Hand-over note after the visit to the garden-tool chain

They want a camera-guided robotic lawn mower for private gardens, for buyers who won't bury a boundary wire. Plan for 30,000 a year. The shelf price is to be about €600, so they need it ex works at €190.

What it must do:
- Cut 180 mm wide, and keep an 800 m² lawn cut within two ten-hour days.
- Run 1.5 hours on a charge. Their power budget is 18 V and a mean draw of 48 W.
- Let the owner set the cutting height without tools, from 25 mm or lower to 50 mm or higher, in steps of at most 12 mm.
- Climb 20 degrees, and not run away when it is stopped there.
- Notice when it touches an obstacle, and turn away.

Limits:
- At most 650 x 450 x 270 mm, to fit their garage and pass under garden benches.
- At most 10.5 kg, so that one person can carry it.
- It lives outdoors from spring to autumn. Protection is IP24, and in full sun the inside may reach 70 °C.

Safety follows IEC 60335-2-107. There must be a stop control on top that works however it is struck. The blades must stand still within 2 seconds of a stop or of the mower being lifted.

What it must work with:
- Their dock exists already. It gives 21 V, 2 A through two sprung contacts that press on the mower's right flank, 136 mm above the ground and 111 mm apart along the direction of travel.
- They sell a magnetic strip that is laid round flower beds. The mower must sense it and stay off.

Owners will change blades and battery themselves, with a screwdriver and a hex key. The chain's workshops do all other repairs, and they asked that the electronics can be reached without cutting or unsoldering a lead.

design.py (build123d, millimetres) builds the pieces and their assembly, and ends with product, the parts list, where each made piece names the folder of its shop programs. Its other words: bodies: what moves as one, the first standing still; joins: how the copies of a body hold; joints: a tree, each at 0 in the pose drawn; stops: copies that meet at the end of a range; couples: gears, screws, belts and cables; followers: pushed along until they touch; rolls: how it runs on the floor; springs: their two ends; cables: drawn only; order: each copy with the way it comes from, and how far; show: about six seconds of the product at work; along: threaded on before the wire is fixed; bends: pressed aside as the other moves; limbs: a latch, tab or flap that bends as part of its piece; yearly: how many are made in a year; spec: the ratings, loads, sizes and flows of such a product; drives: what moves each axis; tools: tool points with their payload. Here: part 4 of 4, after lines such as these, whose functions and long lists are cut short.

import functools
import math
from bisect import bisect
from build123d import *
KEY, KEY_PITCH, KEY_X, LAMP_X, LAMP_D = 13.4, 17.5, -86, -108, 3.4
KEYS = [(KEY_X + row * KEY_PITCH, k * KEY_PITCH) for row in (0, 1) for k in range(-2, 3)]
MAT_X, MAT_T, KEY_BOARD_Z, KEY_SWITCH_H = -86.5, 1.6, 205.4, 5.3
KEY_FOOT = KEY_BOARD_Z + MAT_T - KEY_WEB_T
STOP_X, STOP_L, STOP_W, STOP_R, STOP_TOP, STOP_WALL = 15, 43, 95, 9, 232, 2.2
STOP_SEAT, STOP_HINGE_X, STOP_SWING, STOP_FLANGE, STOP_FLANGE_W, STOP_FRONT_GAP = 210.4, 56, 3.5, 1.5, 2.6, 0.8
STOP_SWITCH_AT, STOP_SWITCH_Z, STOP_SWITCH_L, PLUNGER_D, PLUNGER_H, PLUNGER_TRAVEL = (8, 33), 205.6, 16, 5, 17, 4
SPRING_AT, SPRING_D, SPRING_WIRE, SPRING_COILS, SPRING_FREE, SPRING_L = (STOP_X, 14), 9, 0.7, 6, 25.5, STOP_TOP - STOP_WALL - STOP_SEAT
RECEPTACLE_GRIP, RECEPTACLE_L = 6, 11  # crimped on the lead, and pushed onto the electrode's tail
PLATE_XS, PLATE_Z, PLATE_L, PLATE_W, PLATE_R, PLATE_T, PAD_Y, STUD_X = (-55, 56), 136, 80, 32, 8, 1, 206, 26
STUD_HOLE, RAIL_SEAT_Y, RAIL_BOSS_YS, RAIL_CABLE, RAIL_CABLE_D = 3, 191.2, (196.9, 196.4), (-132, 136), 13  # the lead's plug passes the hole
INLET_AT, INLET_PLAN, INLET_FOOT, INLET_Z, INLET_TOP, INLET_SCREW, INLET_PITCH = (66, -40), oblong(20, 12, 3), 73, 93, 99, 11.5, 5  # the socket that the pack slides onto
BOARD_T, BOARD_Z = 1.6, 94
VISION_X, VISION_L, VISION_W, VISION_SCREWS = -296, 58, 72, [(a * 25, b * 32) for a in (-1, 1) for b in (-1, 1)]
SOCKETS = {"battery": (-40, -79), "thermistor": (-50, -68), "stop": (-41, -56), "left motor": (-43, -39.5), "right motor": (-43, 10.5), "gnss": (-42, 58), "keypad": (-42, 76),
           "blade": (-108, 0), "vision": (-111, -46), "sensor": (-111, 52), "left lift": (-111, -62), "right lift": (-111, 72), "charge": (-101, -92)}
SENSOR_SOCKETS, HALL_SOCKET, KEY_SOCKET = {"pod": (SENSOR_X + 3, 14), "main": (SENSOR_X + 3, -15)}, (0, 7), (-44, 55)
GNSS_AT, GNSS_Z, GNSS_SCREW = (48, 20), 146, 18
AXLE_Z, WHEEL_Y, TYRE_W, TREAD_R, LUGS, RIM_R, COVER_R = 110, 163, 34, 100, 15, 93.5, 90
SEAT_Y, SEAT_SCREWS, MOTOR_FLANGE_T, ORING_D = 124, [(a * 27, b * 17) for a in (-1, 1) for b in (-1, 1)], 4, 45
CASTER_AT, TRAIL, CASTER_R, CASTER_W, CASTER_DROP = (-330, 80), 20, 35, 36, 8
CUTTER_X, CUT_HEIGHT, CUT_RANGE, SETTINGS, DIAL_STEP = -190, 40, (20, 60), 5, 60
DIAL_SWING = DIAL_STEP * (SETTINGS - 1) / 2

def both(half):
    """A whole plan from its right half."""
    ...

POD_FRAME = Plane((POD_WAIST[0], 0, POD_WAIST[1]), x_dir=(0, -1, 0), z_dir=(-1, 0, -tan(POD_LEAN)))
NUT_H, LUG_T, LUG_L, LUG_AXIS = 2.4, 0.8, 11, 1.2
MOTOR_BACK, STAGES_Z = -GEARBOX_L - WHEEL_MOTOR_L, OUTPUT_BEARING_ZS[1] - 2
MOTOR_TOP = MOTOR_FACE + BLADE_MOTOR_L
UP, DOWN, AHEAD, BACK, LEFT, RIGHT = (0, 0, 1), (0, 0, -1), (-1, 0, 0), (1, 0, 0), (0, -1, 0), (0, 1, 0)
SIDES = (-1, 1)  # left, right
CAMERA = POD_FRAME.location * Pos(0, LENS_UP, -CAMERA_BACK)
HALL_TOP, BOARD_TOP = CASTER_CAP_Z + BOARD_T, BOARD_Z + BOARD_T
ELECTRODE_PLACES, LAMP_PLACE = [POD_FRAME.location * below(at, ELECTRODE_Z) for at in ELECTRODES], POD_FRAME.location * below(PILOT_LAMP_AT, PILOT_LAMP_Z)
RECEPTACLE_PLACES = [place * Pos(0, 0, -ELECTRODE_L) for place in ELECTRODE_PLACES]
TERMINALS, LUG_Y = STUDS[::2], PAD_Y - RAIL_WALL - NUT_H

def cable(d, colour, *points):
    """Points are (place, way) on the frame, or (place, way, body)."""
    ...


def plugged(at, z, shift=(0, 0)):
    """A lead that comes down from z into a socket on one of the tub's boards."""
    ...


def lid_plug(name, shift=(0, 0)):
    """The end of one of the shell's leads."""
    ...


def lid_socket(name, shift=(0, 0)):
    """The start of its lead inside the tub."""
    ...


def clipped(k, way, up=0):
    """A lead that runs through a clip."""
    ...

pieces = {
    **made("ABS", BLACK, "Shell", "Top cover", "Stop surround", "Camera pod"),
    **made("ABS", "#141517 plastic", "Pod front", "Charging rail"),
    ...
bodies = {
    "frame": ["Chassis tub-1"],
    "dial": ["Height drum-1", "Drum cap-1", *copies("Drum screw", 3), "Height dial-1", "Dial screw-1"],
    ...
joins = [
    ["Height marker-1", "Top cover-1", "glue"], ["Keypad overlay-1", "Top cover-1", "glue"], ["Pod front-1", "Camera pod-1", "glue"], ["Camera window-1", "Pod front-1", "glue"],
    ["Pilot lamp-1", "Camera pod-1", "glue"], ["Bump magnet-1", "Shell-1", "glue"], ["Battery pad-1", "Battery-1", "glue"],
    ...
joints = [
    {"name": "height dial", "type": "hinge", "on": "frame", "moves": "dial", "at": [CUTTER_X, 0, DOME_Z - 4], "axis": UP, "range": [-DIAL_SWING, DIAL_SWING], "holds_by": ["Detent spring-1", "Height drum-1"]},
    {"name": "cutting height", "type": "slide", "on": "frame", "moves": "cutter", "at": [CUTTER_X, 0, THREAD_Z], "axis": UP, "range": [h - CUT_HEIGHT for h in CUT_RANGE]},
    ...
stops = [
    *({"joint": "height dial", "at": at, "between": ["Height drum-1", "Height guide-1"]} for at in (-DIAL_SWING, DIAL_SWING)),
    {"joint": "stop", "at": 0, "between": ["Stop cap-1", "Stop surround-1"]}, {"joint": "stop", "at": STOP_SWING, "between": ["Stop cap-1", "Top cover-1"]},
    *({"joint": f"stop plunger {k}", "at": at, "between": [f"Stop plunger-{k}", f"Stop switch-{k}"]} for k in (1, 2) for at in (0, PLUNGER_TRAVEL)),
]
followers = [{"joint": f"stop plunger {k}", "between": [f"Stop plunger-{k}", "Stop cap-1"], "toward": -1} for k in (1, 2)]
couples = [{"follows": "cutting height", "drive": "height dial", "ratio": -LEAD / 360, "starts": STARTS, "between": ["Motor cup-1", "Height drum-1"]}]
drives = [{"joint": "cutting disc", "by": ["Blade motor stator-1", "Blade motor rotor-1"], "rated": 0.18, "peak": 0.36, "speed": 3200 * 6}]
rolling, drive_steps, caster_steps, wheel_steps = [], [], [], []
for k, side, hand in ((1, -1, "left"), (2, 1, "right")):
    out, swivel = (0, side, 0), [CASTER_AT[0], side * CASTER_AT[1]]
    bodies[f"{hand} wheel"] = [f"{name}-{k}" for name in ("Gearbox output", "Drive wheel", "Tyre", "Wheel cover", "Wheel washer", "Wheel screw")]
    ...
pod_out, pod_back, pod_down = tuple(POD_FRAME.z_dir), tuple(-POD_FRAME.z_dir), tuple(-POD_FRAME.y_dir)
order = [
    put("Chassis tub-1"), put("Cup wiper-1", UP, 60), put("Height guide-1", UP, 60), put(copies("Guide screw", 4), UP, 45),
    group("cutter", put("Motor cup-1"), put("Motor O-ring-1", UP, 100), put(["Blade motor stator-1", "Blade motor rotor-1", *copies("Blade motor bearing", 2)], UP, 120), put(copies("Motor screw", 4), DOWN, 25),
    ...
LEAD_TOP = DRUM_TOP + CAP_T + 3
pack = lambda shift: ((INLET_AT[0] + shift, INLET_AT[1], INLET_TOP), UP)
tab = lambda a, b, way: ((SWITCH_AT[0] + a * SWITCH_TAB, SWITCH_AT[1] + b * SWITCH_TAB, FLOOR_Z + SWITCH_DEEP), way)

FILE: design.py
hall_socket = lambda side: (CASTER_AT[0] + HALL_SOCKET[0], side * CASTER_AT[1] + HALL_SOCKET[1])
raised = lambda up, *points: [((x, y, z + up), way) for x, y, z, way in points]
nose_loop = lambda side, up=0: raised(up, *((x, side * y, z, (dx, side * dy, dz)) for x, y, z, (dx, dy, dz) in (
    (-345, 26, 154, (0.3, 1, -0.1)), (-330, 64, 153, (0.5, 1, 0)), (-302, 88, 158, (1, 0.3, 0.25)), (-266, 86, 165, (1, -0.4, 0.1)), (-256, 62, 170, (-0.3, -1, 0.25)), (-288, 30, 180, (-0.8, -0.6, 0)))))
cables = [
    cable(2.6, "red", pack(INLET_PITCH), ((62, -66, 126), (-0.4, -1, 0)), tab(1, 1, DOWN)),
    cable(2.6, "red", tab(-1, 1, UP), ((14, -83, 135), AHEAD), ((-20, -83, 135), AHEAD), *plugged(SOCKETS["battery"], 114, (0, -3.6))),
    cable(2.6, "black", pack(0), ((14, -72, 136), AHEAD), ((-20, -75, 136), AHEAD), *plugged(SOCKETS["battery"], 114, (0, 3.6))),
    cable(1.4, "white", pack(-INLET_PITCH), ((14, -67, 136), AHEAD), ((-24, -68, 136), AHEAD), *plugged(SOCKETS["thermistor"], 112)),
    cable(4.5, "black", ((-2, -SEAT_Y - MOTOR_BACK, AXLE_Z + 12), RIGHT), ((-17, 4, 125), (-1, 0, 0.2)), ((-36, -14, 127), (-0.4, -1, 0)), *plugged(SOCKETS["left motor"], 106)),
    cable(4.5, "black", ((2, SEAT_Y + MOTOR_BACK, AXLE_Z + 2), LEFT), ((-13, -4, 115), (-1, 0, 0.3)), ((-32, 2, 119), (-0.8, 0.6, -0.1)), *plugged(SOCKETS["right motor"], 103)),
    cable(4.5, "black", ((CUTTER_X + 14, 0, CUT_HEIGHT + MOTOR_TOP), UP, "cutter"), ((CUTTER_X - 2, 16, 135), (-1, 0.2, 0.15), "cutter"), ((CUTTER_X - 21, -2, 139), (0, -1, 0.15), "cutter"),
          ((CUTTER_X + 2, -22, 148), (1, 0, 0.35)), ((CUTTER_X + 22, -3, 168), (0.15, 0.25, 1)), ((CUTTER_X + 41, 0, LEAD_TOP), BACK), ((-125, 0, LEAD_TOP), BACK), *plugged(SOCKETS["blade"], 168)),
    cable(4, "grey", ((VISION_X + 24, -14, BOARD_Z + 7), UP), ((-258, -36, 122), (0.6, -0.8, 0)), ((CUTTER_X, -66, 122), BACK), ((-128, -52, 122), (1, 0.3, 0)), *plugged(SOCKETS["vision"], 103)),
    cable(4, "grey", ((*SENSOR_SOCKETS["main"], BOARD_TOP), UP), ((-328, -2, 120), (0.9, 0.4, 0.1)), ((-290, 6, 121), (1, 0.4, 0)), ((-258, 44, 126), (0.8, 0.8, 0)), ((CUTTER_X, 67, 126), BACK),
          ((-128, 57, 122), (1, -0.3, 0)), *plugged(SOCKETS["sensor"], 103)),
    *(cable(4, "grey", ((*hall_socket(s), HALL_TOP), UP), ((CASTER_AT[0] + 13, hall_socket(s)[1], 138.6), BACK), ((-270, s * 82, 130), BACK), ((-134, s * 73, 122), (1, -s * 0.1, 0)), *plugged(SOCKETS[f"{hand} lift"], 103))
      for s, hand in zip(SIDES, ("left", "right"))),
    cable(2.4, "grey", ((GNSS_AT[0] - 14, GNSS_AT[1], GNSS_Z - 3.6), AHEAD), ((-8, 22, 143), AHEAD), ((-22, 40, 144), RIGHT), ((-20, 66, 143), RIGHT), ((-32, 79, 139), (-1, 0, -0.3)), ((-42, 68, 130), (0, -0.8, -0.6)),
          *plugged(SOCKETS["gnss"], 114)),
    # from the shell to the lid
    cable(3, "black", ((CAMERA * Pos(0, -11, -BOARD_T - 2.2)).position, -POD_FRAME.y_dir), ((-364, -2, 166.5), (0.8, -0.1, -0.4)), ((-350, -8, 157), (0.5, -0.7, -0.5)), *nose_loop(-1), lid_plug("camera")),
    *(cable(1.2, "yellow", ((place * Pos(0, 0, RECEPTACLE_GRIP - RECEPTACLE_L)).position, pod_out), ((-368, s * 5.5, 174), (0.6, 0, -0.8)), ((-352, s * 2 + 4, 161 + s), (0.7, 0.4, -0.7)), *nose_loop(1, s * 2),
            lid_plug("pod", (-s * 1.6, s * 1.2))) for s, place in zip((1, -1), RECEPTACLE_PLACES)),
    *(cable(1.2, colour, ((LAMP_PLACE * Pos(-s * 1.25, 0, -4)).position, pod_out), ((-351, s * 1.3, 169), (0.3, 0, -1)), ((-347, s + 6, 159), (0.2, 0.8, -0.6)), *nose_loop(1, s * 0.7),
            lid_plug("pod", (-s * 0.55, s * 0.4))) for s, colour in zip(SIDES, ("green", "black"))),
    cable(4, "grey", ((*KEY_SOCKET, KEY_BOARD_Z + 2.4), (0, 1, 0.05)), ((-36, 73, 200), (0.8, 0.3, -0.5)), *clipped(2, BACK),
          *raised(0, (56, 64, 176, (1, -0.3, -0.15)), (84, 36, 170, LEFT), (58, 8, 165, AHEAD), (4, 10, 172, (-1, 0, 0.4)), (-31, 15, 193, AHEAD)), lid_plug("keypad")),
    *(cable(2.6, "black", ((*at, STOP_SWITCH_Z - STOP_SWITCH_L), DOWN), *way, *raised(s * 1.4, (92, -38, 170, LEFT), (64, -68, 165, AHEAD), (8, -66, 165, (-1, 0.2, 0)), (-20, -52, 178, (-0.6, 0.5, 0.6)),
            (-36, -34, 191, (-0.7, 0.7, 0))), lid_plug("stop", (-s, s)))
      for s, at, way in zip((1, -1), both([STOP_SWITCH_AT]), (raised(0, (22, 22, 179, (0.8, -0.6, 0)), (66, -8, 175, (0.9, -0.4, 0))), raised(0, (22, -28, 177, (1, 0.4, -0.1)), (66, -12, 171, (1, -0.1, 0)))))),
    *(cable(1.8, colour, ((x - LUG_L, LUG_Y - LUG_AXIS, z), AHEAD), *way, *raised(s, (-108, 196.4, z, (-1, -0.35, 0)), (-124, 187.6, z, (-0.8, -0.6, 0)), (RAIL_CABLE[0], 174, z, (-0.2, -1, 0.05))),
            ((-139, 157 + s, 154 + s / 2), (-0.2, -0.5, 1)), *clipped(0, LEFT, s), *raised(s, (-133, 98, 180, (0.4, -1, 0.1))), *clipped(1, LEFT, s),
            *raised(s, (-110, 35, 176, (1, -0.4, -0.4)), (-86, 24, 165, (0.5, -1, -0.2)), (-82, -24, 162, LEFT), (-72, -56, 164, (1, -0.2, 0.2)), (-62, -30, 174, (0, 1, 0.3)), (-69, 33, 191, (-0.1, 1, 0))), lid_plug("charge", (0, s)))
      for s, colour, (x, z), way in ((-1, "red", TERMINALS[0], ()), (1, "black", TERMINALS[1], [((x, 199.4, PLATE_Z + 8), AHEAD) for x in (-15, -80)]))),
    # from the lid to the boards
    cable(3, "black", lid_socket("camera"), *raised(0, (-302, -33, 121, LEFT), (-318, -54, 121, AHEAD), (-337, -40, 120, RIGHT), (-328, -18, 114, (0.6, 0.7, -0.3))), ((VISION_X - 24, -8, BOARD_Z + 7), DOWN)),
    cable(3, "grey", lid_socket("pod"), *raised(0, (-302, 35, 120, RIGHT), (-323, 60, 121, AHEAD), (-345, 38, 120, LEFT)), *plugged(SENSOR_SOCKETS["pod"], 104)),
    cable(4, "grey", lid_socket("keypad"), *raised(0, (-52, 27, 129, (-0.5, 0.85, -0.1)), (-78, 78, 124, RIGHT), (-60, 98, 123, BACK), (-43, 84, 115, (0.1, -0.75, -0.65))), *plugged(SOCKETS["keypad"], 100)),
    cable(4, "grey", lid_socket("stop"), *raised(0, (-61, -21, 129, (-1, 0.2, -0.1)), (-91, -38, 127, LEFT), (-62, -56, 122, (1, 0, -0.1))), *plugged(SOCKETS["stop"], 104)),
    cable(1.8, "red", lid_socket("charge", (1, 0)), *raised(0, (-70, 34, 137, LEFT), (-62, -60, 143, (0.3, -1, 0)), (-20, -86, 140, (1, -0.15, -0.05)), (30, -91, 136, (1, -0.15, -0.3))), tab(1, -1, DOWN)),
    cable(1.8, "red", tab(-1, -1, UP), *raised(0, (14, -96, 134, AHEAD), (-20, -96, 134, AHEAD), (-84, -96, 124, (-1, 0, -0.2))), *plugged(SOCKETS["charge"], 106, (-2, 0))),
    cable(1.8, "black", lid_socket("charge", (-1, 0)), *raised(0, (-73, 55, 136, (-0.2, 1, 0)), (-84, 66, 136, AHEAD), (-94, 52, 136, LEFT), (-94, -66, 134, (-0.1, -1, -0.1))), *plugged(SOCKETS["charge"], 108, (2, 0))),
]

product = {
    "name": "Camera-guided robotic lawn mower",
    "yearly": 30000,
    "pieces": pieces, "bodies": bodies, "joins": joins, "joints": joints, "stops": stops, "couples": couples, "followers": followers, "drives": drives,
    "limbs": [{"name": f"key {k + 1}", "of": "Key mat-1", "box": [[x - KEY / 2 - 0.3, y - KEY / 2 - 0.3, KEY_BOARD_Z], [x + KEY / 2 + 0.3, y + KEY / 2 + 0.3, STOP_TOP]],
               "at": [x - KEY / 2, y, KEY_FOOT], "axis": RIGHT, "range": [0, 4]} for k, (x, y) in enumerate(KEYS)],
    "bends": [["Detent spring-1", "Height drum-1"]],
    "springs": [{"copy": f"Stop spring-{k + 1}", "from": ["frame", [*at, STOP_SEAT]], "to": ["stop button", [*at, STOP_SEAT + SPRING_L]]} for k, at in enumerate(both([SPRING_AT]))],
    "rolls": {"along": AHEAD, "wheels": rolling},
    "tools": [{"on": "Cutting disc-1", "at": [CUTTER_X, 0, CUT_HEIGHT], "payload_kg": 0}],
    "cables": cables,
    "order": order,
    "show": [
        {"move": {"height dial": -DIAL_SWING}, "seconds": 0.8},
        {"move": {"height dial": DIAL_STEP}, "seconds": 1},
        {"move": {"roll": 450, "cutting disc": -3600}, "seconds": 2.6, "steady": True},
        {"move": {"stop": STOP_SWING, "cutting disc": -3960}, "seconds": 0.4},
        {"move": {"stop": 0}, "seconds": 0.3},
        {"move": {"roll": 0, "left swivel.turn": 180, "right swivel.turn": 180, "height dial": 0}, "seconds": 1.6},
    ],
    "spec": {"size": [570, 400, 240], "grams": 9340, "volts": 18, "watts": 48, "ip": 24, "run_hours": 1.5},
}
